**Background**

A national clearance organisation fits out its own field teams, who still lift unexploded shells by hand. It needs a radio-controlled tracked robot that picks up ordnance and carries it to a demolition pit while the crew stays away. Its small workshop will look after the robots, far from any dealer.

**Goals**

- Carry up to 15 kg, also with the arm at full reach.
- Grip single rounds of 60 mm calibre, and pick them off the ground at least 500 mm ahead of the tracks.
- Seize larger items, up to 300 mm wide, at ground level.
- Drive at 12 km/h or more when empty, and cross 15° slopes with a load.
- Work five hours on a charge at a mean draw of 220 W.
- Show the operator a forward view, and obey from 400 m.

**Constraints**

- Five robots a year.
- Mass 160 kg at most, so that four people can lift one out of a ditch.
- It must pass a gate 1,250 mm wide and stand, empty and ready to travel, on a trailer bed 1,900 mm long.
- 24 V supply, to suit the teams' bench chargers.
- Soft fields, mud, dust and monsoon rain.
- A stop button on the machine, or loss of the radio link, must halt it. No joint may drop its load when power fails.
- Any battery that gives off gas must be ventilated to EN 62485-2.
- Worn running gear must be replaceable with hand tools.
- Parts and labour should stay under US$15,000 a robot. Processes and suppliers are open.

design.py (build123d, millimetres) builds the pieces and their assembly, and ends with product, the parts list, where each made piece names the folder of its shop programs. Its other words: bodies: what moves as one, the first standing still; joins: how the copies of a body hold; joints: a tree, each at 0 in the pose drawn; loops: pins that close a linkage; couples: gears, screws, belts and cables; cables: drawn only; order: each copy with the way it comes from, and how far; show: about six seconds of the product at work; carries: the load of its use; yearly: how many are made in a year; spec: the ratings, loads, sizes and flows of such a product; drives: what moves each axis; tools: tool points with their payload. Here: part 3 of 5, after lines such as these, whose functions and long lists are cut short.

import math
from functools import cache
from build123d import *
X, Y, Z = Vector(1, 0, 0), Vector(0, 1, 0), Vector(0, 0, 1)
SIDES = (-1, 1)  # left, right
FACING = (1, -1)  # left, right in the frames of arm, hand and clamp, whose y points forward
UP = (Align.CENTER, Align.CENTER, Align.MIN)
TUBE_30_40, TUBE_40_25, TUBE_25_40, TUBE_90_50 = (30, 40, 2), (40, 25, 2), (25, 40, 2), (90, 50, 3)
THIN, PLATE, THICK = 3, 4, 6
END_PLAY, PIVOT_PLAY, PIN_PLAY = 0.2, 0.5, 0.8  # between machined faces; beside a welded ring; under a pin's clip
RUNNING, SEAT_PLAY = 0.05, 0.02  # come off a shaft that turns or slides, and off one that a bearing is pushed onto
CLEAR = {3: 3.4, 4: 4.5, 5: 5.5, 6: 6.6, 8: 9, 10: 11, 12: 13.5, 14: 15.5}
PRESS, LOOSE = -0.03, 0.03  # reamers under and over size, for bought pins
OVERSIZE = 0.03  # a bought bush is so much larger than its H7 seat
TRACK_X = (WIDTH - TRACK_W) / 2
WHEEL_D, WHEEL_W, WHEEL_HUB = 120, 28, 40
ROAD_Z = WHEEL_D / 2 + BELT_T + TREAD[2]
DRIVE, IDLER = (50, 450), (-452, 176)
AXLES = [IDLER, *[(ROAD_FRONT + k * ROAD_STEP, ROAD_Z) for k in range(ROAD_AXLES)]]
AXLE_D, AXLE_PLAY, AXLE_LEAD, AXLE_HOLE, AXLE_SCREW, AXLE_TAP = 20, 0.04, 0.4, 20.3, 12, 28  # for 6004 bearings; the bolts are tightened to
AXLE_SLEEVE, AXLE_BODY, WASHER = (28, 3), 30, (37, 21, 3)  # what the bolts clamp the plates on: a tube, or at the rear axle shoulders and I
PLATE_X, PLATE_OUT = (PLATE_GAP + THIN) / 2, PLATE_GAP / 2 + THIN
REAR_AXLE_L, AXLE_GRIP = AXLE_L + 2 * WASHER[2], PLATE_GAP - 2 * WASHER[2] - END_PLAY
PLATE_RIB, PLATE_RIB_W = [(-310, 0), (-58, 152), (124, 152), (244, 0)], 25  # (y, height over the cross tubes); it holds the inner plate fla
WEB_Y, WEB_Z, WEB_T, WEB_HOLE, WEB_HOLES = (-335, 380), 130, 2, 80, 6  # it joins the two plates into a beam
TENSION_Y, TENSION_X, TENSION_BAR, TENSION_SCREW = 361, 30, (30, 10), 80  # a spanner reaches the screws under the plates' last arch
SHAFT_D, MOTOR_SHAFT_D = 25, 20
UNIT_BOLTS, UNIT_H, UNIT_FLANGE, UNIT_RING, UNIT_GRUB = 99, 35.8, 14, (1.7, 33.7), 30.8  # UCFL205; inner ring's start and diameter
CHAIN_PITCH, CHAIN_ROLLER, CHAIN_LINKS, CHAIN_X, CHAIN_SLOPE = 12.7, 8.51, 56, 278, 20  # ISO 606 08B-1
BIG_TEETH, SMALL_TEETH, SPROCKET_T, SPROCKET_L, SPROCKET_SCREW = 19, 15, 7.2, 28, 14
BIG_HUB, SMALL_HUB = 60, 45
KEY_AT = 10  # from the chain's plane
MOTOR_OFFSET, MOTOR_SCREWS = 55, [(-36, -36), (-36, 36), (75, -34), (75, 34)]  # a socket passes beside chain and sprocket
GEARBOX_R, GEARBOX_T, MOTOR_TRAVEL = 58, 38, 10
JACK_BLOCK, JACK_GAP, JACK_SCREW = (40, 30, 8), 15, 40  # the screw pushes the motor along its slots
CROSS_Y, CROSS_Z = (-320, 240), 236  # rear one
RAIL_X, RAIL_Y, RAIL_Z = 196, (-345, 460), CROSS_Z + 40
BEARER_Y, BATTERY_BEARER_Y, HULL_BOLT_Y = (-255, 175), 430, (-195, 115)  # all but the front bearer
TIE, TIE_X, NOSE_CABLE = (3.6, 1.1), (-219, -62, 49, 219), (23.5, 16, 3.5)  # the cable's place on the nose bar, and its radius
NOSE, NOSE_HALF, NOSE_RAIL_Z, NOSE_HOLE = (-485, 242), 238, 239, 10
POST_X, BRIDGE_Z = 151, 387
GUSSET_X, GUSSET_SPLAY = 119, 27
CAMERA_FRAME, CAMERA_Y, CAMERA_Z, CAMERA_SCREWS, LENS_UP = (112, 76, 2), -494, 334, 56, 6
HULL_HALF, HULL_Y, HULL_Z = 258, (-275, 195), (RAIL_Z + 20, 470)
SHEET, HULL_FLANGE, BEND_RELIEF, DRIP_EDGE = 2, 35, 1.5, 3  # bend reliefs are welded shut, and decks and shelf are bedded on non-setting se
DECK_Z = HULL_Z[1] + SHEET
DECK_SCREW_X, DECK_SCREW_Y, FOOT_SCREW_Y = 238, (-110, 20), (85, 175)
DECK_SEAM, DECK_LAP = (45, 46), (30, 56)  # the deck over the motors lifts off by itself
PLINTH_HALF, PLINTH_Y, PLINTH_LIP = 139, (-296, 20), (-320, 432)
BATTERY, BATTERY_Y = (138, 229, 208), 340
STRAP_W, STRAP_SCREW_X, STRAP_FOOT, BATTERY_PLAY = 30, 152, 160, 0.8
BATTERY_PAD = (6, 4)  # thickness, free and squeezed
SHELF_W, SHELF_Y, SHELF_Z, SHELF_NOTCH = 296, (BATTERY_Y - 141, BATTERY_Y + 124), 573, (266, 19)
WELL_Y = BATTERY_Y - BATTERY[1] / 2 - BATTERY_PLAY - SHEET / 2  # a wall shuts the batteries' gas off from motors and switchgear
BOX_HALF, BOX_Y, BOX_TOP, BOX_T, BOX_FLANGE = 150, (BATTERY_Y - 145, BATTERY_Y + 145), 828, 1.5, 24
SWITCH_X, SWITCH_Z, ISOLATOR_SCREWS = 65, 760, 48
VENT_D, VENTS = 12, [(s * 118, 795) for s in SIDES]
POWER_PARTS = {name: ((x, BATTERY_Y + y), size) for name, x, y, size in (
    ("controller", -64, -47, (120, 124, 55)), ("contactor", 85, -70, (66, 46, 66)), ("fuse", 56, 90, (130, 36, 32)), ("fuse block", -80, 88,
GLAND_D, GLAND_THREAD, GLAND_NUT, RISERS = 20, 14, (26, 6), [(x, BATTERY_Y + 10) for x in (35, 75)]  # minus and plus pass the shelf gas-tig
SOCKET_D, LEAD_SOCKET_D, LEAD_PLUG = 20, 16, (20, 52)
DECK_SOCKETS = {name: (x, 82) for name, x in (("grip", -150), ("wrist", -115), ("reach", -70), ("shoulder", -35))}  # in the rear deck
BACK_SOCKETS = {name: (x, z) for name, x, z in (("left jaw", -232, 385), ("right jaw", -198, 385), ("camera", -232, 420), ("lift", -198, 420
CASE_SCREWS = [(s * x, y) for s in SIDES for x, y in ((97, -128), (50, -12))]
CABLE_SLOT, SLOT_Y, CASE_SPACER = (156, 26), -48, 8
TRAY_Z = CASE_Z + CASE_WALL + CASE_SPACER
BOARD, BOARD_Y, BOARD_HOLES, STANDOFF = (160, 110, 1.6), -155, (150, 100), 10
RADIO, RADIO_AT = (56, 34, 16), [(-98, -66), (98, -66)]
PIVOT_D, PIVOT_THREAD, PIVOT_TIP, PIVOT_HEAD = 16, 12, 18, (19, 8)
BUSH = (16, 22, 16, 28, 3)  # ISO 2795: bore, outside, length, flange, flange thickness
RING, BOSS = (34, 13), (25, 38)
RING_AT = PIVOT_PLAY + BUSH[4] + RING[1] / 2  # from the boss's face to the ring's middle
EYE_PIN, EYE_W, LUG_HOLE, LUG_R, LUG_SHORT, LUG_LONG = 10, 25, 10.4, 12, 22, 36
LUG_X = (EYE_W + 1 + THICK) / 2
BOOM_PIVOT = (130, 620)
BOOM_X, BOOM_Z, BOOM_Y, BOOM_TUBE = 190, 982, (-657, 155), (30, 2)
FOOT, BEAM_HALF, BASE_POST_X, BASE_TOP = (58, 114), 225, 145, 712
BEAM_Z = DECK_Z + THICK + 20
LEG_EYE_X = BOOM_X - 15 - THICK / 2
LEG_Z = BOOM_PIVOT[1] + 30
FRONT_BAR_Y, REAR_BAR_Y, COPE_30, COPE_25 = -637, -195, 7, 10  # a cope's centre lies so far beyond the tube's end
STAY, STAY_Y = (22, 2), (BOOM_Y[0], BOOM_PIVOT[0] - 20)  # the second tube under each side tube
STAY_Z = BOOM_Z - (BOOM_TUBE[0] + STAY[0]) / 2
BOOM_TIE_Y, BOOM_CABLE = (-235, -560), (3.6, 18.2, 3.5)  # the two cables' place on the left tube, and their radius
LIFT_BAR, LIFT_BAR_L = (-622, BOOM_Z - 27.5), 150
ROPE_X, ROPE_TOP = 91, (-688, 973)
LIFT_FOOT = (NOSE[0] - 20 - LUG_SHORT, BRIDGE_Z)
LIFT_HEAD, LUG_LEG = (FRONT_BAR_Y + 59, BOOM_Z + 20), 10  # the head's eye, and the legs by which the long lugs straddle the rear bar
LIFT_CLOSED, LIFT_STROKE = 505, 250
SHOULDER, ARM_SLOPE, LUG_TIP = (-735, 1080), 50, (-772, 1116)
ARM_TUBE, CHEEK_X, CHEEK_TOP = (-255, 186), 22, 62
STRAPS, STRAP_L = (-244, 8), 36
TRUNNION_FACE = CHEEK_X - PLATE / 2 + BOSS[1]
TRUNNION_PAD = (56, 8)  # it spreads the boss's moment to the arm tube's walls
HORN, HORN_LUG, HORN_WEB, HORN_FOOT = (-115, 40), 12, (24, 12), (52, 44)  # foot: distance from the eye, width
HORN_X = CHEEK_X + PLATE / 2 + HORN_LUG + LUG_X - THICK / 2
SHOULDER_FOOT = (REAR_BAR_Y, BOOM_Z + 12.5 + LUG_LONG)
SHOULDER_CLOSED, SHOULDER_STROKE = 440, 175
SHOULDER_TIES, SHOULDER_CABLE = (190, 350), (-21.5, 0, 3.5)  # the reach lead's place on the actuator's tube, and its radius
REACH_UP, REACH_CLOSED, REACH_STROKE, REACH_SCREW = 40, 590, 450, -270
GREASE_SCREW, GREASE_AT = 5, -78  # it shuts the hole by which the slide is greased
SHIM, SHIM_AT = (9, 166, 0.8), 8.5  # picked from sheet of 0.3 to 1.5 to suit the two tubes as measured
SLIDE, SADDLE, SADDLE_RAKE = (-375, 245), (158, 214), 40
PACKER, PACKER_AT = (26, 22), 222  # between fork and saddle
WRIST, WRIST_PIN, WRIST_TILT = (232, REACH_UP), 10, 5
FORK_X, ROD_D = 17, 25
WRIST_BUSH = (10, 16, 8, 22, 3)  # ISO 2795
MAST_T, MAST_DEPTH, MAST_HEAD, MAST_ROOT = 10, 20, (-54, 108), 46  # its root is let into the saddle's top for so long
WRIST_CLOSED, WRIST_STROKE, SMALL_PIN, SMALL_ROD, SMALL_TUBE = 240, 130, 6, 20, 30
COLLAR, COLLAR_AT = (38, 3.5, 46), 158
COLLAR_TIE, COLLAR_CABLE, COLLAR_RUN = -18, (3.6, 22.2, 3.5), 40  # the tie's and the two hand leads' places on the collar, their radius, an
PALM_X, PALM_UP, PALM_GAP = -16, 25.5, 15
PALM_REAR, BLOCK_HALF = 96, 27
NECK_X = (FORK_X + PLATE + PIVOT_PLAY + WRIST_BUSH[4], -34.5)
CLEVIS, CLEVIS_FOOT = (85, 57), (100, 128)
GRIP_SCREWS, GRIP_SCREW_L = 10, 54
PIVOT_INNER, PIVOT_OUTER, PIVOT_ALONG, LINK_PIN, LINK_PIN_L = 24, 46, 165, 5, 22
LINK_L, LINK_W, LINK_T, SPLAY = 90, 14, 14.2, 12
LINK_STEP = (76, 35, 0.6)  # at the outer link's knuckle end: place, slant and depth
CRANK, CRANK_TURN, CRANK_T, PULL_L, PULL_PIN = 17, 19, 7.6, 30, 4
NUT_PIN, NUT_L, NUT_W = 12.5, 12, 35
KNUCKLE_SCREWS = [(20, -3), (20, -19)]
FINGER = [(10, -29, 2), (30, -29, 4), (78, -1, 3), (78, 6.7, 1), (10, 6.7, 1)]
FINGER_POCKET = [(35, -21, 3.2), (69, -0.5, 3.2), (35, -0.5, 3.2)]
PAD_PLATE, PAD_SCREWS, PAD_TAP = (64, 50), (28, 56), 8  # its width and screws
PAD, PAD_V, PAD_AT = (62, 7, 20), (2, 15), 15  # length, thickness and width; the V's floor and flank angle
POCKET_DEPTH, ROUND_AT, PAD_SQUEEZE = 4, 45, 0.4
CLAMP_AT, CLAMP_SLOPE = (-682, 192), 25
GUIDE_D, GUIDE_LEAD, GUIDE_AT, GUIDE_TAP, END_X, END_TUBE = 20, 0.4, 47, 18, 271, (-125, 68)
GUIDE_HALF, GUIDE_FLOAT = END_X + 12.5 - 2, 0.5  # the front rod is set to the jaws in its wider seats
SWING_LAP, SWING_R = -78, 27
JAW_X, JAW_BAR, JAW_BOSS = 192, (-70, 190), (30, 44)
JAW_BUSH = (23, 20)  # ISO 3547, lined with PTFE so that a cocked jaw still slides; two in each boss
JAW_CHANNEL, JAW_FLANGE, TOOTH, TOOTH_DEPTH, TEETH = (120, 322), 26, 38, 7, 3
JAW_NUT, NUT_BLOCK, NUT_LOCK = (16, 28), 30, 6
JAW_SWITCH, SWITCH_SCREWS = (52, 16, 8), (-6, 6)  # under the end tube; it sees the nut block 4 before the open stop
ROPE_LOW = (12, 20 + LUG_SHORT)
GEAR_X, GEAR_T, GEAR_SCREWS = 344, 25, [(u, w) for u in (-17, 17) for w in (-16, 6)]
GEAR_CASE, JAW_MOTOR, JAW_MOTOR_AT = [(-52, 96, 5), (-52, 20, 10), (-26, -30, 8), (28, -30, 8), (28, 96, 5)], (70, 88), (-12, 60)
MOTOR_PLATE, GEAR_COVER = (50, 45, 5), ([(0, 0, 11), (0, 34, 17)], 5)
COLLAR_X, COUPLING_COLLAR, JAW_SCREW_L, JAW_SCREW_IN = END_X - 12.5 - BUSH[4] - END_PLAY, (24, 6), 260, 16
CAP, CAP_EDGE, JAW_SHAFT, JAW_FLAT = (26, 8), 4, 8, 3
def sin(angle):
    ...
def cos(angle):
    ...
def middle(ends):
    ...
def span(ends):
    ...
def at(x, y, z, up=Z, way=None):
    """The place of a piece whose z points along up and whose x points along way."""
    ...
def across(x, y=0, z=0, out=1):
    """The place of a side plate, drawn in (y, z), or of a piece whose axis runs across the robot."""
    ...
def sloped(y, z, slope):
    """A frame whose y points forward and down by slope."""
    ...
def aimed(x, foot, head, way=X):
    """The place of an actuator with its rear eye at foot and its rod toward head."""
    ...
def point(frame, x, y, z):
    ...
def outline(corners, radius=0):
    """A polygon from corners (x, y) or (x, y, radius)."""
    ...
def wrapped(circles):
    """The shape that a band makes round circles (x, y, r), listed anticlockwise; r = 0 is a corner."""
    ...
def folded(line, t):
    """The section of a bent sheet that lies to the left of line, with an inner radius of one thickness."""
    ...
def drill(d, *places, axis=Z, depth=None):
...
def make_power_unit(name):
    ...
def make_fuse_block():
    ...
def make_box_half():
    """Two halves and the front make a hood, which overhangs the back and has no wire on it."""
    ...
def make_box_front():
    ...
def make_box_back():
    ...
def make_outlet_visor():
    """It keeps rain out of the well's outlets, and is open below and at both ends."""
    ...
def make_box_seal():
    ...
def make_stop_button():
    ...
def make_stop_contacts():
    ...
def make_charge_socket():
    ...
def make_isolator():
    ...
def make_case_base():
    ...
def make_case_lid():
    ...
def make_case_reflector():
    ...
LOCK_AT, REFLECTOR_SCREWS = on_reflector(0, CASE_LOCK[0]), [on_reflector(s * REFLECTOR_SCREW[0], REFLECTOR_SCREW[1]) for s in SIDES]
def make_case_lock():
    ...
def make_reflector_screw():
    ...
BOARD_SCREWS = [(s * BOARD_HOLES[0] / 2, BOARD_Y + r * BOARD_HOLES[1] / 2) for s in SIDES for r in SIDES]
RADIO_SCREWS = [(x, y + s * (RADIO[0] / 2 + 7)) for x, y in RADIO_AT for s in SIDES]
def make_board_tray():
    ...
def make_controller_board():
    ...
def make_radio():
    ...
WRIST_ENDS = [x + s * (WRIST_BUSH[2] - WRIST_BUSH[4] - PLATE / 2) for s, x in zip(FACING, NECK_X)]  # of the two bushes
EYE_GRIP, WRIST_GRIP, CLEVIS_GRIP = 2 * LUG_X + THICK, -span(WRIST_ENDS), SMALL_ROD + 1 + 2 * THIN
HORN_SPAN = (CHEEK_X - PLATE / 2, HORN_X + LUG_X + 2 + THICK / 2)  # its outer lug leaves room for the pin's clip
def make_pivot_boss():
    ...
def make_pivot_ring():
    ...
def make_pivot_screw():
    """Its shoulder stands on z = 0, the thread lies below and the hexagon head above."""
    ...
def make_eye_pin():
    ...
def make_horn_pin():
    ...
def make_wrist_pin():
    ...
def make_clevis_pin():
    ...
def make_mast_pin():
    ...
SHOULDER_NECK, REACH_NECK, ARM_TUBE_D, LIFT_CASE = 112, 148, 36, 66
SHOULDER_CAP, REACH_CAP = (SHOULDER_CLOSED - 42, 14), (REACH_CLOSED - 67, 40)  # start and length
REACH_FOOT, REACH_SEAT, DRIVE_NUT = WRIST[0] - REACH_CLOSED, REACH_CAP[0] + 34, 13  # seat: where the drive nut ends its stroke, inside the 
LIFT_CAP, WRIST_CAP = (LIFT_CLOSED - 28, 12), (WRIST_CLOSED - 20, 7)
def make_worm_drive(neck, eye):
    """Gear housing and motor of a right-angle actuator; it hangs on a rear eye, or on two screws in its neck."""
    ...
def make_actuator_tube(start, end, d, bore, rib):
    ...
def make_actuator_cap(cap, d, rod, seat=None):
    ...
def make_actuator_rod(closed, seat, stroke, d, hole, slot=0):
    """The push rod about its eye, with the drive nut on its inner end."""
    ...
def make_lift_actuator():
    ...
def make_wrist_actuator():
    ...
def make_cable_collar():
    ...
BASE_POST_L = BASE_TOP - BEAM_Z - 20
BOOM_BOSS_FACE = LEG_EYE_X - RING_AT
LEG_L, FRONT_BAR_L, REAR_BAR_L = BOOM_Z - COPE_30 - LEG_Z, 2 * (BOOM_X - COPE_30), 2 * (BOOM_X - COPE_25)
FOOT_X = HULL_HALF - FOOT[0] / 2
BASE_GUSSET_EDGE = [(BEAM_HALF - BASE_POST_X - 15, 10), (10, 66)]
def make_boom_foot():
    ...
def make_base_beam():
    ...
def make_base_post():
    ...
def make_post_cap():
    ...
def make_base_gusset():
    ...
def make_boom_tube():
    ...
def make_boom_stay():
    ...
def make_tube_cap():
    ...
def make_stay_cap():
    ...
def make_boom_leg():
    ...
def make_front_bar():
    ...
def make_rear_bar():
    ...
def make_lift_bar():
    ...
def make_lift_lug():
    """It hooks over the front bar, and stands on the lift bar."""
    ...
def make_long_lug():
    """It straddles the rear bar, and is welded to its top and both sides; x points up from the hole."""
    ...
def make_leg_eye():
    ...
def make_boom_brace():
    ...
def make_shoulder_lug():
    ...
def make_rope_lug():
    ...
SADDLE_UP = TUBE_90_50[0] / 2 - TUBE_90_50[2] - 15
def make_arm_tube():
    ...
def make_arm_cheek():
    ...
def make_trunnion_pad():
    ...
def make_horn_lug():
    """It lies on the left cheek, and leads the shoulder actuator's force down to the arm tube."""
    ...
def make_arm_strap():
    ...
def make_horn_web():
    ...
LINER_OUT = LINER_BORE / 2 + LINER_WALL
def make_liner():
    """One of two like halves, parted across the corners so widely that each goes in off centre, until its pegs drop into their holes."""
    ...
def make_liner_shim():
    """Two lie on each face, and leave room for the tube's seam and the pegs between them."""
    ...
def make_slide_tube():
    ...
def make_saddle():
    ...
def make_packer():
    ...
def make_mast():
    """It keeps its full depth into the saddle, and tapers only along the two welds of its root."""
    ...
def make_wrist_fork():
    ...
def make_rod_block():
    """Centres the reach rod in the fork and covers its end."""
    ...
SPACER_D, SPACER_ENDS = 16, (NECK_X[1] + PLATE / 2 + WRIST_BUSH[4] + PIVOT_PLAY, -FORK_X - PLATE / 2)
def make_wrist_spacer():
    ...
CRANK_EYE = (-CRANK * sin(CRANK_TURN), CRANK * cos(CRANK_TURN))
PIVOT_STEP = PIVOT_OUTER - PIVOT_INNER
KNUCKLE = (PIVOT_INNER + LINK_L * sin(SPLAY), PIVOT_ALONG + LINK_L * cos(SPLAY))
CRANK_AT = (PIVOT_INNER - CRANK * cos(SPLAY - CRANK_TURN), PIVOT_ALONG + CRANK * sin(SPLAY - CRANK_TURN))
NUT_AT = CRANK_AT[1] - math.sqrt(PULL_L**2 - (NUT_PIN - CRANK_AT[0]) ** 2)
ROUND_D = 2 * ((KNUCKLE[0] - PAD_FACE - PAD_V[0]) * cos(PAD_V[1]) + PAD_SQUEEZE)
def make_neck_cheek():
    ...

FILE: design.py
def make_grip_screw():
    return turned([(0, -12), (4, -12), (4, -9.05), (6.5, -9.05), (6.5, -4.05), (4, -4.05), (4, GRIP_SCREW_L), (0, GRIP_SCREW_L)])  # with its thrust collar


def make_grip_nut():
    with BuildPart() as nut:
        extrude(oblong(NUT_W, NUT_L, 3), CRANK_T / 2, both=True)
        Box(NUT_L, NUT_L, LINK_T)
        drill(PULL_PIN + LOOSE, *[(s * NUT_PIN, 0) for s in SIDES])
        drill(8, (0, 0), axis=Y)
    return nut.part


def make_pull_link():
    return flat(wrapped([(0, 0, 4.5), (PULL_L, 0, 4.5)]), THIN, [(PULL_PIN + LOOSE, x, 0) for x in (0, PULL_L)])


def link_bar():
    return wrapped([(0, 0, LINK_W / 2), (LINK_L, 0, LINK_W / 2)])


def link_step():
    """The outline of the cut that steps the outer link's end."""
    along, slant, _ = LINK_STEP
    return Pos(along, 0) * Rot(0, 0, slant) * Pos(15, -4) * oblong(30, 44)


def make_outer_link():
    with BuildPart() as link:
        extrude(link_bar(), LINK_T / 2, both=True)
        for s in SIDES:
            extrude(Pos(0, 0, s * LINK_T / 2) * link_step(), LINK_STEP[2], both=True, mode=Mode.SUBTRACT)
        drill(LINK_PIN + LOOSE, (0, 0), (LINK_L, 0))
    return link.part


def cranked_bar():
    with BuildSketch(mode=Mode.PRIVATE) as bar:
        add(link_bar())
        add(wrapped([(0, 0, LINK_W / 2), (*CRANK_EYE, 5)]))
        fillet(bar.vertices().sort_by_distance((LINK_W / 2, LINK_W / 2, 0))[0], 3.5)
    return bar.sketch


def make_inner_link():
    with BuildPart() as link:
        extrude(link_bar(), LINK_T / 2, both=True)
        extrude(cranked_bar(), CRANK_T / 2, both=True)
        drill(LINK_PIN + LOOSE, (0, 0), (LINK_L, 0))
        drill(PULL_PIN + LOOSE, CRANK_EYE)
    return link.part


def make_knuckle_plate():
    with BuildPart() as plate:
        extrude(Pos(10.5, 0) * oblong(37, 35, 4), THIN / 2, both=True)
        drill(LINK_PIN + PRESS, *[(0, s * PIVOT_STEP / 2) for s in SIDES])
        countersink(4, THIN / 2, *[(x, y + PIVOT_STEP / 2) for x, y in KNUCKLE_SCREWS])
    return plate.part


def make_finger():
    with BuildPart() as finger:
        extrude(outline(FINGER), PALM_GAP / 2, both=True)
        for s in SIDES:
            extrude(Plane.XY.offset(s * PALM_GAP / 2) * outline(FINGER_POCKET), POCKET_DEPTH, both=True, mode=Mode.SUBTRACT)
        drill(4, *KNUCKLE_SCREWS)
        for x in PAD_SCREWS:
            blind_thread(4, (x, FINGER[-1][1], 0), -Y, PAD_TAP)
    return finger.part


def make_pad_plate():
    with BuildPart() as plate:
        extrude(oblong(*PAD_PLATE, 3), THIN / 2, both=True)
        countersink(4, THIN / 2, *[(x - ROUND_AT, 0) for x in PAD_SCREWS])
    return plate.part


def make_finger_pad():
    """Two on each finger, far apart, hold a long load against twist in their V."""
    (length, thick, wide), (floor, flank) = PAD, PAD_V
    half = (thick - floor) * cos(flank) / sin(flank)
    return flat(outline([(-length / 2, 0), (length / 2, 0), (length / 2, thick), (half, thick), (0, floor, 10), (-half, thick), (-length / 2, thick)]), wide)


def make_practice_round():
    """A solid inert 60 mm drill round."""
    r = ROUND_D / 2
    with BuildPart() as body:
        revolve(Plane.XZ * outline([(0, -190), (10, -190), (10, -115), (r, -30, 120), (r, 62, 110), (19, 104), (17, 104), (17, 110), (15, 111), (12.5, 122), (6, 142), (3, 142), (3, 138), (0, 138)]), Axis.Z)
        with Locations((0, 0, -168)):
            with PolarLocations(18, 6):
                Box(22, 2, 44)  # fins
    return body.part


# ---------------------------------------------------------------- clamp
CLAMP = sloped(*CLAMP_AT, CLAMP_SLOPE)
CLAMP_PIVOT = tuple(point(CLAMP.inverse(), 0, *NOSE))[1:]
SHELF_SPAN = (END_X + 12.5, GEAR_X - MOTOR_PLATE[2])
COUPLING_L, COUPLING_SOCKET, COUPLING_SCREWS, COUPLING_TAP = SHELF_SPAN[1] - 1 - COLLAR_X, 20, (5, 13), JAW_SCREW_IN + 2
JAW_SCREW_END = COLLAR_X - COUPLING_COLLAR[1] + JAW_SCREW_IN
NUT_X = JAW_X + 12.5 + JAW_NUT[1] / 2


def make_end_tube():
    centre = -middle(END_TUBE)
    guides = [(0, 0, centre + s * GUIDE_AT) for s in SIDES]
    with BuildPart() as tube:
        add(box_tube(TUBE_40_25, span(END_TUBE)))
        drill(JAW_BOSS[0], (0, 0, centre), axis=Y)
        drill(GUIDE_D, guides[0], axis=-Y, depth=20)
        drill(GUIDE_D + GUIDE_FLOAT, guides[1], axis=-Y, depth=20)
        drill(CLEAR[8], *guides, axis=Y, depth=20)
        drill(3, *[(0, y, centre) for y in SWITCH_SCREWS], axis=X)  # in both walls, as the tube serves on either side
    return tube.part


def make_swing_plate():
    shape = wrapped([(*CLAMP_PIVOT, SWING_R), (SWING_LAP, -17, 0), (SWING_LAP, 17, 0), (END_TUBE[0], 17, 0)])
    return flat(shape, PLATE, [(RING[0] + 0.2, *CLAMP_PIVOT)])


def make_screw_boss():
    return sleeve(JAW_BOSS[0], BUSH[1], TUBE_40_25[1])


def make_motor_shelf():
    return flat(oblong(span(SHELF_SPAN), MOTOR_PLATE[0]), PLATE)


def make_motor_plate():
    wide, high, t = MOTOR_PLATE
    return flat(outline([(-wide / 2, 19 - high), (wide / 2, 19 - high), (wide / 2, 19), (-wide / 2, 19)], 3), t, [(14, 0, 0), *[(5, *p) for p in GEAR_SCREWS]])


def make_guide_rod():
    with BuildPart() as rod:
        Cylinder((GUIDE_D - RUNNING) / 2, 2 * GUIDE_HALF)
        chamfer(rod.edges().filter_by(GeomType.CIRCLE), GUIDE_LEAD)
        for s in SIDES:
            blind_thread(8, (0, 0, s * GUIDE_HALF), Z * -s, GUIDE_TAP)
    return rod.part


def make_rod_cap():
    d, length = CAP
    return turned([(CLEAR[8] / 2, 0), (d / 2, 0), (d / 2, length - CAP_EDGE), (d / 2 - CAP_EDGE, length), (CLEAR[8] / 2, length)])


def make_jaw_bar():
    centre = -middle(JAW_BAR)
    with BuildPart() as bar:
        add(box_tube(TUBE_40_25, span(JAW_BAR)))
        drill(JAW_BOSS[0], *[(0, 0, centre + s * GUIDE_AT) for s in SIDES], axis=Y)
        drill(CLEAR[10], (0, 0, centre), axis=Y)
    return bar.part


def make_jaw_boss():
    return sleeve(JAW_BOSS[0], JAW_BUSH[0], JAW_BOSS[1])


def make_jaw_bush():
    return sleeve(JAW_BUSH[0] + OVERSIZE, GUIDE_D, JAW_BUSH[1], 0.4)


def make_jaw_switch():
    """It hangs under z = 0; x points outward from the end tube's middle."""
    length, wide, high = JAW_SWITCH
    with BuildPart() as switch:
        extrude(Pos(12.5 - length / 2, 0) * oblong(length, wide, 2), high, dir=-Z)
        drill(CLEAR[3], *[(x, 0) for x in SWITCH_SCREWS])
    return switch.part


def make_nut_block():
    with BuildPart() as block:
        Box(NUT_BLOCK, NUT_BLOCK, JAW_NUT[1])
        drill(JAW_NUT[0], (0, 0))
        drill(NUT_LOCK, (0, 0), axis=X, depth=NUT_BLOCK)
    return block.part


def make_jaw_nut():
    return sleeve(JAW_NUT[0] - RUNNING, 8, JAW_NUT[1])


def make_jaw_channel():
    """The toothed channel: its back lies on x = 0, its teeth point to +x, and it runs along y."""
    with BuildPart() as channel:
        extrude(Plane.XZ.offset(-JAW_CHANNEL[0]) * folded([(JAW_FLANGE, 20), (0, 20), (0, -20), (JAW_FLANGE, -20)], PLATE), span(JAW_CHANNEL), dir=Y)
        for k in range(TEETH + 1):
            y = JAW_CHANNEL[1] - 14 - k * TOOTH
            extrude(outline([(JAW_FLANGE, y - TOOTH / 2 + 1), (JAW_FLANGE - TOOTH_DEPTH, y), (JAW_FLANGE, y + TOOTH / 2 - 1)]), 25, both=True, mode=Mode.SUBTRACT)
    return channel.part


def make_coupling():
    r, (collar, thick) = (PIVOT_D - RUNNING) / 2, COUPLING_COLLAR
    with BuildPart() as coupling:
        revolve(Plane.XZ * outline([(0, -thick), (collar / 2, -thick), (collar / 2, 0), (r, 0), (r, COUPLING_L - 0.5), (r - 0.5, COUPLING_L), (0, COUPLING_L)]), Axis.Z)
        blind_thread(8, (0, 0, -thick), Z, COUPLING_TAP)
        drill(JAW_SHAFT, (0, 0, COUPLING_L), axis=-Z, depth=COUPLING_SOCKET)
        drill(4, *[(0, 0, COUPLING_L - back) for back in COUPLING_SCREWS], axis=X, depth=r + 1)
    return coupling.part


def make_jaw_gear_case():
    """The case lies about z = 0, and is the same from both sides."""
    with BuildPart() as case:
        extrude(outline(GEAR_CASE), GEAR_T / 2, dir=Z)
        chamfer(case.faces().filter_by(Axis.Z).edges(), 1)
        mirror(about=Plane.XY)  # two halves, with a seam between them
        drill(JAW_SHAFT + 0.1, (0, 0))
        drill(18.1, (0, 0, -5.05), depth=10.1)
        drill(CLEAR[5], *GEAR_SCREWS)
    return case.part


def make_jaw_gear_cover():
    hubs, high = GEAR_COVER
    with BuildPart() as cover:
        extrude(wrapped(hubs), high, dir=Z)
        fillet(cover.edges().group_by(Axis.Z)[-1], 2)
        with Locations(*[(x, y, high) for x, y, _ in hubs]):
            Cylinder(6, 2, align=UP)  # bearing hubs
        drill(JAW_SHAFT + 0.4, (0, 0), depth=4)
    return cover.part


def make_jaw_motor():
    r, length = JAW_MOTOR[0] / 2, JAW_MOTOR[1]
    return turned([(0, 0), (r, 0), (r, 5), (r - 1, 5), (r - 1, length - 8), (r, length - 8), (r, length - 4, 1.5), (12, length - 4), (12, length + 2, 1.5), (0, length + 2)])


def make_jaw_motor_shaft():
    r, out = JAW_SHAFT / 2, GEAR_T / 2 + 23
    with BuildPart() as shaft:
        revolve(Plane.XZ * outline([(0, -out), (r, -out), (r, -5), (9, -5), (9, 5), (r, 5), (r, GEAR_T / 2 + 3), (0, GEAR_T / 2 + 3)]), Axis.Z)
        with Locations((JAW_FLAT, 0, -out)):
            Box(2, 10, 16, align=(Align.MIN, Align.CENTER, Align.MIN), mode=Mode.SUBTRACT)
    return shaft.part


def make_rope_clip():
    with BuildPart() as clip:
        extrude(oblong(22, 12, 5), 5, both=True)
        with Locations(*[at(s * 7, 0, 0, -Y) for s in SIDES]):
            Cylinder(2, 13, align=UP)
            Cylinder(3.8, 10, align=UP)
        extrude(oblong(8.4, 4.2, 2), 5, both=True, mode=Mode.SUBTRACT)
    return clip.part


# ---------------------------------------------------------------- where things stand
def turned_to(x, place, angle, out):
    """The place of something on a shaft across the robot, with its key at angle."""
    return at(x, *place, X * out, Vector(0, cos(angle), sin(angle)))


def on_edge(plate, edge):
    """The middle of a plate's edge, with y pointing out of the plate."""
    a, b = (Vector(p) for p in edge)
    return plate * at(*(a + b) / 2, Z, a - b)


NOSE_GUSSETS = [at(s * GUSSET_X, CROSS_Y[0], 0, Vector(-cos(GUSSET_SPLAY), s * sin(GUSSET_SPLAY)), Vector(-s * sin(GUSSET_SPLAY), -cos(GUSSET_SPLAY))) for s in SIDES]
BASE_GUSSETS = [at(s * (BASE_POST_X + 15), BOOM_PIVOT[0], BEAM_Z + 20, Y * -s, X * s) for s in SIDES]

BASE_CLIP, NOSE_CLIP = on_edge(BASE_GUSSETS[0], BASE_GUSSET_EDGE), on_edge(NOSE_GUSSETS[0], NOSE_GUSSET_EDGE)
ARM = sloped(*SHOULDER, ARM_SLOPE)
HAND = ARM * Pos(0, *WRIST) * Rot(WRIST_TILT, 0, 0)
PALM_AT = HAND * Pos(PALM_X, 0, PALM_UP)
FINGERS = [PALM_AT * at(s * KNUCKLE[0], KNUCKLE[1], 0, Z * s, Y) for s in FACING]
PULLS = [PALM_AT * at(s * NUT_PIN, NUT_AT, 0, Z, Vector(s * (CRANK_AT[0] - NUT_PIN), CRANK_AT[1] - NUT_AT)) for s in FACING]
INNER_LINKS, OUTER_LINKS = [[PALM_AT * at(s * x, PIVOT_ALONG, 0, Z * s, Vector(s * sin(SPLAY), cos(SPLAY))) for s in FACING] for x in (PIVOT_INNER, PIVOT_OUTER)]
GRIP_MOTOR = PALM_AT * at(0, PALM_REAR, 0, Y, X)
PIVOTS = [across(s * x, *place, s) for x, place in ((BOOM_BOSS_FACE, BOOM_PIVOT), (TRUNNION_FACE, SHOULDER), (CLAMP_BOSS_FACE, NOSE)) for s in SIDES]
HORN_AT, CLEVIS_AT, MAST_AT = point(ARM, HORN_X, *HORN), point(HAND, PALM_X, *CLEVIS), point(ARM, PALM_X, *MAST_HEAD)
LIFT = aimed(0, LIFT_FOOT, LIFT_HEAD, -X)
PUSH = aimed(-HORN_X, SHOULDER_FOOT, (HORN_AT.Y, HORN_AT.Z))
REACH = ARM * at(0, REACH_FOOT, REACH_UP, Y, -X)
PITCH = aimed(-PALM_X, (CLEVIS_AT.Y, CLEVIS_AT.Z), (MAST_AT.Y, MAST_AT.Z), -X)
CABLE_COLLAR = PITCH * Pos(0.5, 0, COLLAR_AT)
COLLAR_TIE_AT = CABLE_COLLAR * at(0, 0, COLLAR_TIE, Z, -Y)
LIFT_NOW, PUSH_NOW, PITCH_NOW = math.dist(LIFT_FOOT, LIFT_HEAD), (HORN_AT - PUSH.position).length, (MAST_AT - CLEVIS_AT).length
EYE_PINS = [across(x - EYE_GRIP / 2, *place) for x, place in ((0, LIFT_FOOT), (0, LIFT_HEAD), (-HORN_X, SHOULDER_FOOT))]
WRIST_PIN_AT, HORN_PIN_AT = ARM * across(WRIST_ENDS[0], *WRIST, -1), ARM * across(HORN_SPAN[1], *HORN, -1)
CLEVIS_PIN_AT, MAST_PIN_AT = HAND * across(PALM_X - CLEVIS_GRIP / 2, *CLEVIS), ARM * across(PALM_X - SMALL_ROD / 2, *MAST_HEAD)
CLIP_AT = PIN_PLAY + 0.05
SOCKETS_AT = {name: Pos(*p, DECK_Z) for name, p in DECK_SOCKETS.items()} | {name: at(x, HULL_Y[1], z, Y) for name, (x, z) in BACK_SOCKETS.items()}
PANEL_Y = SHELF_Y[1] + SHEET
JACKS = [at(s * HULL_IN, MOTOR[0] + MOTOR_OFFSET + GEARBOX_R + JACK_GAP + JACK_BLOCK[2] / 2, MOTOR[1], Y, X * -s) for s in SIDES]
LINERS = [ARM * at(0, ARM_TUBE[1], 0, Y, X * s) for s in FACING]
JAW_SWITCHES = [CLAMP * at(s * END_X, 0, -TUBE_40_25[0] / 2, Z, X * s) for s in FACING]
WHEELS = [across(s * TRACK_X + r * (PLATE_OUT + WASHER[2] * (axle == AXLES[-1]) + WHEEL_HUB / 2), *axle, r) for s in SIDES for axle in AXLES for r in SIDES]
UNITS = [at(s * TRACK_X + r * PLATE_OUT, *DRIVE, X * r, Y * r) for s in SIDES for r in SIDES]
BIG_SPROCKETS = [turned_to(s * CHAIN_X, DRIVE, SHAFT_TURN, s) for s in SIDES]
SMALL_SPROCKETS = [turned_to(s * CHAIN_X, MOTOR, MOTOR_TURN, s) for s in SIDES]
COUPLINGS = [CLAMP * across(s * COLLAR_X, 0, 0, s) for s in FACING]
CAMERA = at(0, CAMERA_Y, CAMERA_Z, -Y, X)
ROPES = [(point(CLAMP, -s * JAW_X, *ROPE_LOW), Vector(s * ROPE_X, *ROPE_TOP)) for s in SIDES]
ROPE_CLIPS = [at(*low + (top - low).normalized() * up, (top - low).normalized()) for low, top in ROPES for up in (75, 145)]
TRAY_TOP = TRAY_Z + THIN

if __name__ == "__main__":
    track, driver, wheel, wheel_bearing, axle_rod = make_track(), make_track_driver(), make_wheel(), make_wheel_bearing(), make_axle()
    track_plate, chain, flange_bolt, clinch_nut, short_lug = make_track_plate(), make_chain(), make_flange_bolt(AXLE_SCREW, 25), make_clinch_nut(), make_short_lug()
    pivot_bush, button_6x12 = make_flanged_bush(BUSH), make_button_screw(6, 12)
    assembly = Compound(children=[
        *[across(0, y, CROSS_Z) * make_cross_tube() for y in CROSS_Y],  # Cross tube
        *[across(s * TRACK_X + r * PLATE_X) * track_plate for s in SIDES for r in SIDES],  # Track plate
        *[across(s * (TRACK_X - PLATE_OUT - PLATE_RIB_W / 2), 0, CROSS_Z + 20) * make_track_rib() for s in SIDES],  # Track rib
        *[across(s * TRACK_X, *axle) * make_axle_sleeve() for s in SIDES for axle in AXLES[:-1]],  # Axle sleeve
        *[Pos(s * TRACK_X, 0, WEB_Z) * make_track_web() for s in SIDES],  # Track web
        *[at(s * TRACK_X, y, middle(STAY_ENDS), Y) * make_track_stay() for s in SIDES for y in CROSS_Y],  # Track stay
        *[at(s * TRACK_X, TENSION_Y, ROAD_Z, Y) * make_tension_bar() for s in SIDES],  # Tension bar
        *[at(s * TRACK_X + r * TENSION_X, AXLES[-1][0] - AXLE_BODY / 2 - TENSION_SCREW, ROAD_Z, -Y) * make_hex_bolt(10, TENSION_SCREW) for s in SIDES for r in SIDES],  # Tension screw
        *[at(s * TRACK_X + r * TENSION_X, TENSION_Y - TENSION_BAR[1] / 2, ROAD_Z, -Y) * make_nut(10, 8.4) for s in SIDES for r in SIDES],  # Tension nut
        *[at(s * POST_X, NOSE[0] + 20 + NOSE_RAIL_L / 2, NOSE_RAIL_Z, Y, Z) * make_nose_rail() for s in SIDES],  # Nose rail
        across(0, *NOSE) * make_nose_bar(),  # Nose bar-1
        *[across(s * (NOSE_HALF + PLATE / 2), *NOSE) * make_nose_cap() for s in SIDES],  # Nose cap
        *[at(s * POST_X, NOSE[0], BRIDGE_Z - POST_L / 2, Z, X * s) * make_nose_post() for s in SIDES],  # Nose post
        at(0, NOSE[0], BRIDGE_Z, X, Z) * make_nose_bridge(),  # Nose bridge-1
        *[place * make_nose_gusset() for place in NOSE_GUSSETS],  # Nose gusset
        *[at(s * LUG_X, *LIFT_FOOT, X, -Y) * short_lug for s in SIDES],  # Nose lug
        Pos(0, CAMERA_Y, CAMERA_Z) * make_camera_plate(),  # Camera plate-1
        CAMERA * make_camera_base(),  # Camera base-1
        CAMERA * make_camera_body(),  # Camera body-1
        CAMERA * Pos(0, LENS_UP, 0) * make_camera_lens(),  # Camera lens-1
        *[CAMERA * at(s * CAMERA_SCREWS / 2, -6, -CAMERA_FRAME[2], -Z) * make_cap_screw(4, 8) for s in SIDES],  # Camera screw
        *[across(x, *NOSE) * make_cable_tie() for x in TIE_X],  # Cable tie
        *[at(s * RAIL_X, middle(RAIL_Y), RAIL_Z, Y) * make_hull_rail() for s in SIDES],  # Hull rail
        *[across(0, y, RAIL_Z) * make_hull_bearer() for y in (*BEARER_Y, BATTERY_BEARER_Y)],  # Hull bearer
        *[across(s * (HULL_HALF - STUB_L / 2), y, RAIL_Z) * make_bearer_stub() for s in SIDES for y in BEARER_Y],  # Bearer stub
        *[Pos(s * RAIL_X, y, CROSS_Z) * make_crush_tube() for y in CROSS_Y for s in SIDES],  # Crush tube
        *[Pos(s * RAIL_X, y, RAIL_Z) * make_crush_tube() for s in SIDES for y in CROSS_Y + HULL_BOLT_Y],  # Crush tube
        *[Pos(s * RAIL_X, y, HULL_Z[0]) * make_hex_bolt(10, 100) for y in CROSS_Y for s in SIDES],  # Frame bolt
        *[Pos(s * RAIL_X, y, FLOOR_Z) * make_flange_bolt(10, 60) for y in HULL_BOLT_Y for s in SIDES],  # Hull bolt
        *[at(s * RAIL_X, y, z - 20, -Z) * make_nut(10) for places, z in ((CROSS_Y, CROSS_Z), (HULL_BOLT_Y, RAIL_Z)) for y in places for s in SIDES],  # Frame nut

        *[Pos(s * TRACK_X, 0, 0) * track for s in SIDES],  # Track
        *[place * wheel for place in WHEELS],  # Wheel
        *[place * wheel_bearing for place in WHEELS],  # Wheel bearing
        *[across(s * TRACK_X, *axle) * axle_rod for s in SIDES for axle in AXLES[:-1]],  # Axle
        *[across(s * TRACK_X, *AXLES[-1]) * make_rear_axle() for s in SIDES],  # Rear axle
        *[across(s * TRACK_X + r * x, *AXLES[-1], r) * make_washer() for s in SIDES for x in (AXLE_GRIP / 2, PLATE_OUT) for r in SIDES],  # Axle washer
        *[place * Pos(0, 0, WHEEL_HUB / 2) * flange_bolt for place in WHEELS],  # Axle bolt
        *[turned_to(s * TRACK_X, DRIVE, SHAFT_TURN, s) * make_drive_shaft() for s in SIDES],  # Drive shaft
        *[turned_to(s * TRACK_X, DRIVE, SHAFT_TURN, r) * driver for s in SIDES for r in SIDES],  # Track driver
        *[place * make_bearing_housing() for place in UNITS],  # Bearing housing
        *[place * make_bearing_ring() for place in UNITS],  # Bearing ring
        *[place * at(0, SHAFT_D / 2 + 5, UNIT_GRUB, Y) * make_set_screw(6, 5) for place in UNITS],  # Bearing grub screw
        *[place * Pos(r * UNIT_BOLTS / 2, 0, UNIT_FLANGE) * make_hex_bolt(14, 35) for place in UNITS for r in SIDES],  # Bearing bolt
        *[place * at(r * UNIT_BOLTS / 2, 0, -THIN, -Z) * make_nut(14) for place in UNITS for r in SIDES],  # Bearing nut
        *[place * Pos(0, 0, KEY_AT) * make_key() for place in BIG_SPROCKETS],  # Shaft key
        *[place * make_sprocket(BIG_TEETH, SHAFT_D, BIG_HUB) for place in BIG_SPROCKETS],  # Shaft sprocket
        *[place * at(0, SHAFT_D / 2 + 12, SPROCKET_SCREW, Y) * make_set_screw(6, 12) for place in BIG_SPROCKETS],  # Sprocket screw
        *[place * make_sprocket(SMALL_TEETH, MOTOR_SHAFT_D, SMALL_HUB) for place in SMALL_SPROCKETS],  # Motor sprocket
        *[place * at(0, MOTOR_SHAFT_D / 2 + 12, SPROCKET_SCREW, Y) * make_set_screw(6, 12) for place in SMALL_SPROCKETS],  # Sprocket screw
        *[turned_to(s * CHAIN_X, DRIVE, 180 + CHAIN_SLOPE, 1) * chain for s in SIDES],  # Chain
        *[across(s * HULL_IN, *MOTOR, s) * make_track_motor() for s in SIDES],  # Track motor
        *[turned_to(s * HULL_IN, MOTOR, MOTOR_TURN, s) * make_track_motor_shaft() for s in SIDES],  # Track motor shaft
        *[across(s * HULL_HALF, MOTOR[0] + y, MOTOR[1] + z, s) * make_flange_bolt(8, 16) for s in SIDES for y, z in MOTOR_SCREWS],  # Motor bolt
        *[place * make_jack_block() for place in JACKS],  # Jack block
        *[place * Pos(GEARBOX_T / 2, 0, JACK_SCREW - JACK_GAP - JACK_BLOCK[2] / 2) * make_hex_bolt(8, JACK_SCREW) for place in JACKS],  # Jack screw
        *[place * Pos(GEARBOX_T / 2, 0, JACK_BLOCK[2] / 2) * make_nut(8, 4) for place in JACKS],  # Jack nut

        Location() * make_hull_tub(),  # Hull tub-1
        Location() * make_left_hull_side(),  # Left hull side-1
        Location() * make_right_hull_side(),  # Right hull side-1
        Location() * make_left_tail_side(),  # Left tail side-1
        Location() * make_right_tail_side(),  # Right tail side-1
        at(0, HULL_Y[1] - SHEET / 2, 0, -Y, X) * make_left_hull_back(),  # Left hull back-1
        at(0, HULL_Y[1] - SHEET / 2, 0, Y, -X) * make_right_hull_back(),  # Right hull back-1
        *[at(s * DECK_SCREW_X, y, HULL_Z[1] - THIN, -Z) * clinch_nut for s in SIDES for y in DECK_SCREW_Y + FOOT_SCREW_Y],  # Clinch nut
        *[at(s * STRAP_SCREW_X, BATTERY_Y, HULL_Z[0], -Z) * clinch_nut for s in SIDES],  # Clinch nut
        *[at(*p, HULL_Z[1] - SHEET, -Z) * clinch_nut for p in BOX_SCREWS],  # Clinch nut
        *[at(*p, HULL_Z[1], -Z) * clinch_nut for p in CASE_SCREWS],  # Clinch nut
        *[at(*p, SHELF_Z - THIN, -Z) * clinch_nut for p in POWER_SCREWS],  # Clinch nut
        at(0, WELL_Y, 0, -Y) * make_well_wall(),  # Well wall-1
        Pos(0, BATTERY_Y + BATTERY[1] / 2 + BATTERY_PLAY, FLOOR_Z) * make_battery_cleat(),  # Battery cleat-1
        *[Pos(s * BATTERY[0] / 2, BATTERY_Y, FLOOR_Z) * make_battery() for s in SIDES],  # Battery
        Pos(0, BATTERY_Y, FLOOR_Z) * make_battery_strap(),  # Battery strap-1
        Pos(0, BATTERY_Y, BATTERY_TOP + BATTERY_PAD[1] - BATTERY_PAD[0] / 2) * make_battery_pad(),  # Battery pad-1
        *[Pos(s * STRAP_SCREW_X, BATTERY_Y, FLOOR_Z + SHEET) * button_6x12 for s in SIDES],  # Cover screw
        *[Pos(s * DECK_SCREW_X, y, DECK_Z) * button_6x12 for s in SIDES for y in DECK_SCREW_Y],  # Cover screw
        *[Pos(*p, BOX_FOOT + BOX_T) * make_button_screw(6, 16) for p in BOX_SCREWS],  # Box screw
        Location() * make_deck(),  # Deck-1
        Location() * make_rear_deck(),  # Rear deck-1
        Pos(0, middle(DECK_LAP), HULL_Z[1] - SHEET / 2) * make_deck_lap(),  # Deck lap-1
        Location() * make_plinth(),  # Plinth-1
        *[across(s * (PLINTH_HALF - SHEET / 2)) * make_plinth_cheek() for s in SIDES],  # Plinth cheek
        *[place * make_lead_socket() for place in SOCKETS_AT.values()],  # Lead socket
        *[place * make_lead_plug() for place in SOCKETS_AT.values()],  # Lead plug
        *[place * Pos(0, 0, -SHEET - 1.5) * make_lock_nut(LEAD_SOCKET_D, 19, 3) for place in SOCKETS_AT.values()],  # Lead socket nut
        Location() * make_power_shelf(),  # Power shelf-1
        at(0, WELL_Y, 0, -Y) * make_well_seal(),  # Well seal-1
        *[Pos(*p, SHELF_Z) * make_gland() for p in RISERS],  # Cable gland
        *[Pos(*p, SHELF_Z - THIN - GLAND_NUT[1] / 2) * make_lock_nut(GLAND_D, *GLAND_NUT) for p in RISERS],  # Gland nut
        Pos(*POWER_PARTS["controller"][0], SHELF_Z) * make_traction_controller(),  # Traction controller-1
        Pos(*POWER_PARTS["contactor"][0], SHELF_Z) * make_power_unit("contactor"),  # Contactor-1
        Pos(*POWER_PARTS["fuse"][0], SHELF_Z) * make_power_unit("fuse"),  # Main fuse-1
        Pos(*POWER_PARTS["fuse block"][0], SHELF_Z) * make_fuse_block(),  # Fuse block-1
        *[Pos(*p, SHELF_Z + 3) * make_cap_screw(6, 12) for p in POWER_SCREWS],  # Power screw
        *[at(0, middle(BOX_Y), 0, Z, X * s) * make_box_half() for s in SIDES],  # Box half
        at(0, BOX_Y[0] + BOX_T / 2, 0, -Y) * make_box_front(),  # Box front-1
        at(0, PANEL_Y - SHEET / 2, 0, -Y) * make_box_back(),  # Box back-1
        at(0, PANEL_Y - SHEET / 2, 0, -Y) * make_box_seal(),  # Box seal-1
        Pos(0, PANEL_Y, SHELF_Z) * make_outlet_visor(),  # Outlet visor-1
        *[at(x, PANEL_Y, z, Y) * make_vent_plug() for x, z in VENTS],  # Vent plug
        *[at(x, SHELF_Y[1] - 2, z, Y) * make_lock_nut(VENT_D, 17, 4) for x, z in VENTS],  # Vent nut
        at(SWITCH_X, PANEL_Y, SWITCH_Z, Y) * make_stop_button(),  # Stop button-1
        at(SWITCH_X, SHELF_Y[1], SWITCH_Z, Y) * make_stop_contacts(),  # Stop contacts-1
        at(-SWITCH_X, SHELF_Y[1], SWITCH_Z, Y) * make_isolator(),  # Isolator-1
        *[at(s * ISOLATOR_SCREWS / 2 - SWITCH_X, PANEL_Y, SWITCH_Z, Y) * make_cap_screw(5, 12) for s in SIDES],  # Isolator screw
        at(0, SHELF_Y[1], SWITCH_Z, Y) * make_charge_socket(),  # Charge socket-1
        at(0, PANEL_Y + 1, SWITCH_Z, Y) * make_lock_nut(SOCKET_D, 23, 2),  # Socket nut-1

        Location() * make_case_base(),  # Case base-1
        Location() * make_case_lid(),  # Case lid-1
        Location() * make_case_reflector(),  # Case reflector-1
        LOCK_AT * make_case_lock(),  # Case lock-1
        *[place * make_reflector_screw() for place in REFLECTOR_SCREWS],  # Reflector screw
        *[Pos(*p, TRAY_Z - CASE_SPACER / 2) * sleeve(15, 6.4, CASE_SPACER, 0) for p in CASE_SCREWS],  # Tray spacer
        Pos(0, 0, TRAY_Z + THIN / 2) * make_board_tray(),  # Board tray-1
        *[Pos(*p, TRAY_TOP) * make_button_screw(6, 25) for p in CASE_SCREWS],  # Case screw
        *[Pos(*p, TRAY_TOP) * make_standoff() for p in BOARD_SCREWS],  # Standoff
        Pos(0, BOARD_Y, TRAY_TOP + STANDOFF) * make_controller_board(),  # Controller board-1
        *[Pos(*p, TRAY_TOP + STANDOFF + BOARD[2]) * make_cap_screw(3, 6) for p in BOARD_SCREWS],  # Board screw
        at(*RADIO_AT[0], TRAY_TOP, Z, -Y) * make_radio(),  # Receiver-1
        at(*RADIO_AT[1], TRAY_TOP, Z, -Y) * make_radio(),  # Video transmitter-1
        *[Pos(*p, TRAY_TOP + 3) * make_cap_screw(3, 6) for p in RADIO_SCREWS],  # Board screw

        *[place * make_pivot_boss() for place in PIVOTS],  # Pivot boss
        *[place * Pos(0, 0, RING_AT) * make_pivot_ring() for place in PIVOTS],  # Pivot ring
        *[place * at(0, 0, PIVOT_PLAY + BUSH[4], -Z) * pivot_bush for place in PIVOTS],  # Pivot bush
        *[place * make_pivot_screw() for place in PIVOTS],  # Pivot screw
        *[at(s * FOOT_X, BOOM_PIVOT[0], DECK_Z + THICK / 2, Z, X * s) * make_boom_foot() for s in SIDES],  # Boom foot
        *[Pos(s * DECK_SCREW_X, y, DECK_Z + THICK) * make_cap_screw(6, 16) for s in SIDES for y in FOOT_SCREW_Y],  # Foot screw
        across(0, BOOM_PIVOT[0], BEAM_Z) * make_base_beam(),  # Base beam-1
        *[Pos(s * BASE_POST_X, BOOM_PIVOT[0], BASE_TOP - BASE_POST_L / 2) * make_base_post() for s in SIDES],  # Base post
        *[Pos(s * BASE_POST_X, BOOM_PIVOT[0], BASE_TOP + THIN / 2) * make_post_cap() for s in SIDES],  # Post cap
        *[place * make_base_gusset() for place in BASE_GUSSETS],  # Base gusset
        BASE_CLIP * make_loom_clip(Z),  # Base clip-1
        NOSE_CLIP * make_loom_clip(X),  # Nose clip-1
        *[at(s * BOOM_X, middle(BOOM_Y), BOOM_Z, Y, Z * -s) * make_boom_tube() for s in SIDES],  # Boom tube
        *[at(s * BOOM_X, y + r * THIN / 2, BOOM_Z, Y) * make_tube_cap() for s in SIDES for r, y in zip(SIDES, BOOM_Y)],  # Tube cap
        *[Pos(s * BOOM_X, BOOM_PIVOT[0], LEG_Z + LEG_L / 2) * make_boom_leg() for s in SIDES],  # Boom leg
        *[across(s * LEG_EYE_X, *BOOM_PIVOT) * make_leg_eye() for s in SIDES],  # Leg eye
        *[across(s * BOOM_X) * make_boom_brace() for s in SIDES],  # Boom brace
        *[at(s * BOOM_X, middle(STAY_Y), STAY_Z, Y, Z * -s) * make_boom_stay() for s in SIDES],  # Boom stay
        *[at(s * BOOM_X, STAY_Y[0] - THIN / 2, STAY_Z, Y) * make_stay_cap() for s in SIDES],  # Stay cap
        *[at(-BOOM_X, y, BOOM_Z, -Y) * make_boom_tie() for y in BOOM_TIE_Y],  # Boom tie
        at(0, FRONT_BAR_Y, BOOM_Z, X, Z) * make_front_bar(),  # Front bar-1
        at(0, REAR_BAR_Y, BOOM_Z, X, Z) * make_rear_bar(),  # Rear bar-1
        across(0, *LIFT_BAR) * make_lift_bar(),  # Lift bar-1
        *[across(s * LUG_X) * make_lift_lug() for s in SIDES],  # Lift lug
        *[at(s * LUG_X - HORN_X, *SHOULDER_FOOT, X, Z) * make_long_lug() for s in SIDES],  # Long lug
        *[across(s * (TRUNNION_FACE + RING_AT)) * make_shoulder_lug() for s in SIDES],  # Shoulder lug
        *[across(s * ROPE_X) * make_rope_lug() for s in SIDES],  # Rope lug
        LIFT * make_lift_actuator(),  # Lift actuator-1
        LIFT * Pos(0, 0, LIFT_NOW) * make_actuator_rod(LIFT_CLOSED, LIFT_CAP[0], LIFT_STROKE, ROD_D, EYE_PIN + 0.2),  # Lift rod-1
        *[place * make_eye_pin() for place in EYE_PINS],  # Eye pin
        *[place * Pos(0, 0, EYE_GRIP + CLIP_AT) * make_e_clip(GROOVES[EYE_PIN]) for place in EYE_PINS],  # Large clip
        PUSH * make_worm_drive(SHOULDER_NECK, True),  # Shoulder drive-1
        PUSH * make_actuator_tube(SHOULDER_NECK, SHOULDER_CAP[0], ARM_TUBE_D, ROD_D + 5.2, 3),  # Shoulder tube-1
        PUSH * make_actuator_cap(SHOULDER_CAP, ARM_TUBE_D + 1, ROD_D),  # Shoulder cap-1
        PUSH * Pos(0, 0, PUSH_NOW) * make_actuator_rod(SHOULDER_CLOSED, SHOULDER_CAP[0], SHOULDER_STROKE, ROD_D, EYE_PIN + 0.2),  # Shoulder rod-1
        *[PUSH * Pos(0, 0, along) * make_shoulder_tie() for along in SHOULDER_TIES],  # Shoulder tie

        ARM * at(0, middle(ARM_TUBE), 0, Y) * make_arm_tube(),  # Arm tube-1
        *[ARM * across(s * CHEEK_X) * make_arm_cheek() for s in FACING],  # Arm cheek
        *[ARM * across(s * (CHEEK_X + (PLATE + TRUNNION_PAD[1]) / 2)) * make_trunnion_pad() for s in FACING],  # Trunnion pad
        *[ARM * Pos(0, along, CHEEK_TOP + PLATE / 2) * make_arm_strap() for along in STRAPS],  # Arm strap
        ARM * at(CHEEK_X + (PLATE + HORN_LUG) / 2, *HORN, X, -Z) * make_horn_lug(),  # Horn lug-1
        ARM * at(HORN_SPAN[1] - THICK / 2, *HORN, X, -Z) * short_lug,  # Short lug-1
        ARM * Pos(middle(HORN_SPAN), HORN[0], CHEEK_TOP + HORN_WEB[1] / 2) * make_horn_web(),  # Horn web-1
        HORN_PIN_AT * make_horn_pin(),  # Horn pin-1
        *[place * make_liner() for place in LINERS],  # Liner
        *[place * at(*(way * (LINER_OUT + SHIM[2] / 2) + Z.cross(way) * r * SHIM_AT - Z * SHIM[1] / 2), way * r, Z.cross(way) * r) * make_liner_shim() for place in LINERS for way in (X, Y) for r in SIDES],  # Liner shim
        *[ARM * across(s * (CHEEK_X + PLATE / 2), GREASE_AT, 0, s) * make_button_screw(GREASE_SCREW, 6) for s in FACING],  # Grease screw
        REACH * make_worm_drive(REACH_NECK, False),  # Reach drive-1
        REACH * make_actuator_tube(REACH_NECK, REACH_CAP[0], ARM_TUBE_D, ROD_D + 5.2, 3),  # Reach tube-1
        REACH * make_actuator_cap(REACH_CAP, ARM_TUBE_D + 3, ROD_D, REACH_SEAT),  # Reach cap-1
        REACH * Pos(0, 0, REACH_CLOSED) * make_actuator_rod(REACH_CLOSED, REACH_SEAT, REACH_STROKE, ROD_D, WRIST_PIN + 0.2),  # Reach rod-1
        *[ARM * across(s * (CHEEK_X + PLATE / 2), REACH_SCREW, REACH_UP, s) * make_hex_bolt(10, 16) for s in FACING],  # Reach bolt
        ARM * at(0, middle(SLIDE), 0, Y) * make_slide_tube(),  # Slide tube-1
        ARM * at(0, middle(SADDLE), SADDLE_UP, Y, Z) * make_saddle(),  # Saddle-1
        *[ARM * across(s * (FORK_X + (PLATE + THIN) / 2), PACKER_AT) * make_packer() for s in FACING],  # Packer
        ARM * across(PALM_X) * make_mast(),  # Mast-1
        *[ARM * across(s * FORK_X) * make_wrist_fork() for s in FACING],  # Wrist fork
        ARM * Pos(0, *WRIST) * make_rod_block(),  # Rod block-1
        ARM * across(middle(SPACER_ENDS), *WRIST) * make_wrist_spacer(),  # Wrist spacer-1
        WRIST_PIN_AT * make_wrist_pin(),  # Wrist pin-1
        WRIST_PIN_AT * Pos(0, 0, WRIST_GRIP + CLIP_AT) * make_e_clip(GROOVES[WRIST_PIN]),  # Large clip-4
        HORN_PIN_AT * Pos(0, 0, THICK + CLIP_AT) * make_e_clip(GROOVES[EYE_PIN]),  # Large clip-5
        PITCH * make_wrist_actuator(),  # Wrist actuator-1
        PITCH * make_actuator_cap(WRIST_CAP, SMALL_TUBE, SMALL_ROD),  # Wrist cap-1
        PITCH * Pos(0, 0, PITCH_NOW) * make_actuator_rod(WRIST_CLOSED, WRIST_CAP[0], WRIST_STROKE, SMALL_ROD, SMALL_PIN + 0.4, MAST_T + 0.6),  # Wrist rod-1
        CABLE_COLLAR * make_cable_collar(),  # Cable collar-1
        COLLAR_TIE_AT * make_collar_tie(),  # Collar tie-1
        PITCH * at(SMALL_TUBE / 2 + 4, 0, COLLAR_AT, X) * make_set_screw(3, 4),  # Collar screw-1
        CLEVIS_PIN_AT * make_clevis_pin(),  # Clevis pin-1
        MAST_PIN_AT * make_mast_pin(),  # Mast pin-1
        *[place * Pos(0, 0, grip + CLIP_AT) * make_e_clip(GROOVES[SMALL_PIN]) for place, grip in ((CLEVIS_PIN_AT, CLEVIS_GRIP), (MAST_PIN_AT, SMALL_ROD))],  # Small clip

        *[HAND * across(x) * make_neck_cheek() for x in NECK_X],  # Neck cheek
        *[HAND * across(x - s * PLATE / 2, 0, 0, -s) * make_flanged_bush(WRIST_BUSH) for s, x in zip(FACING, NECK_X)],  # Wrist bush
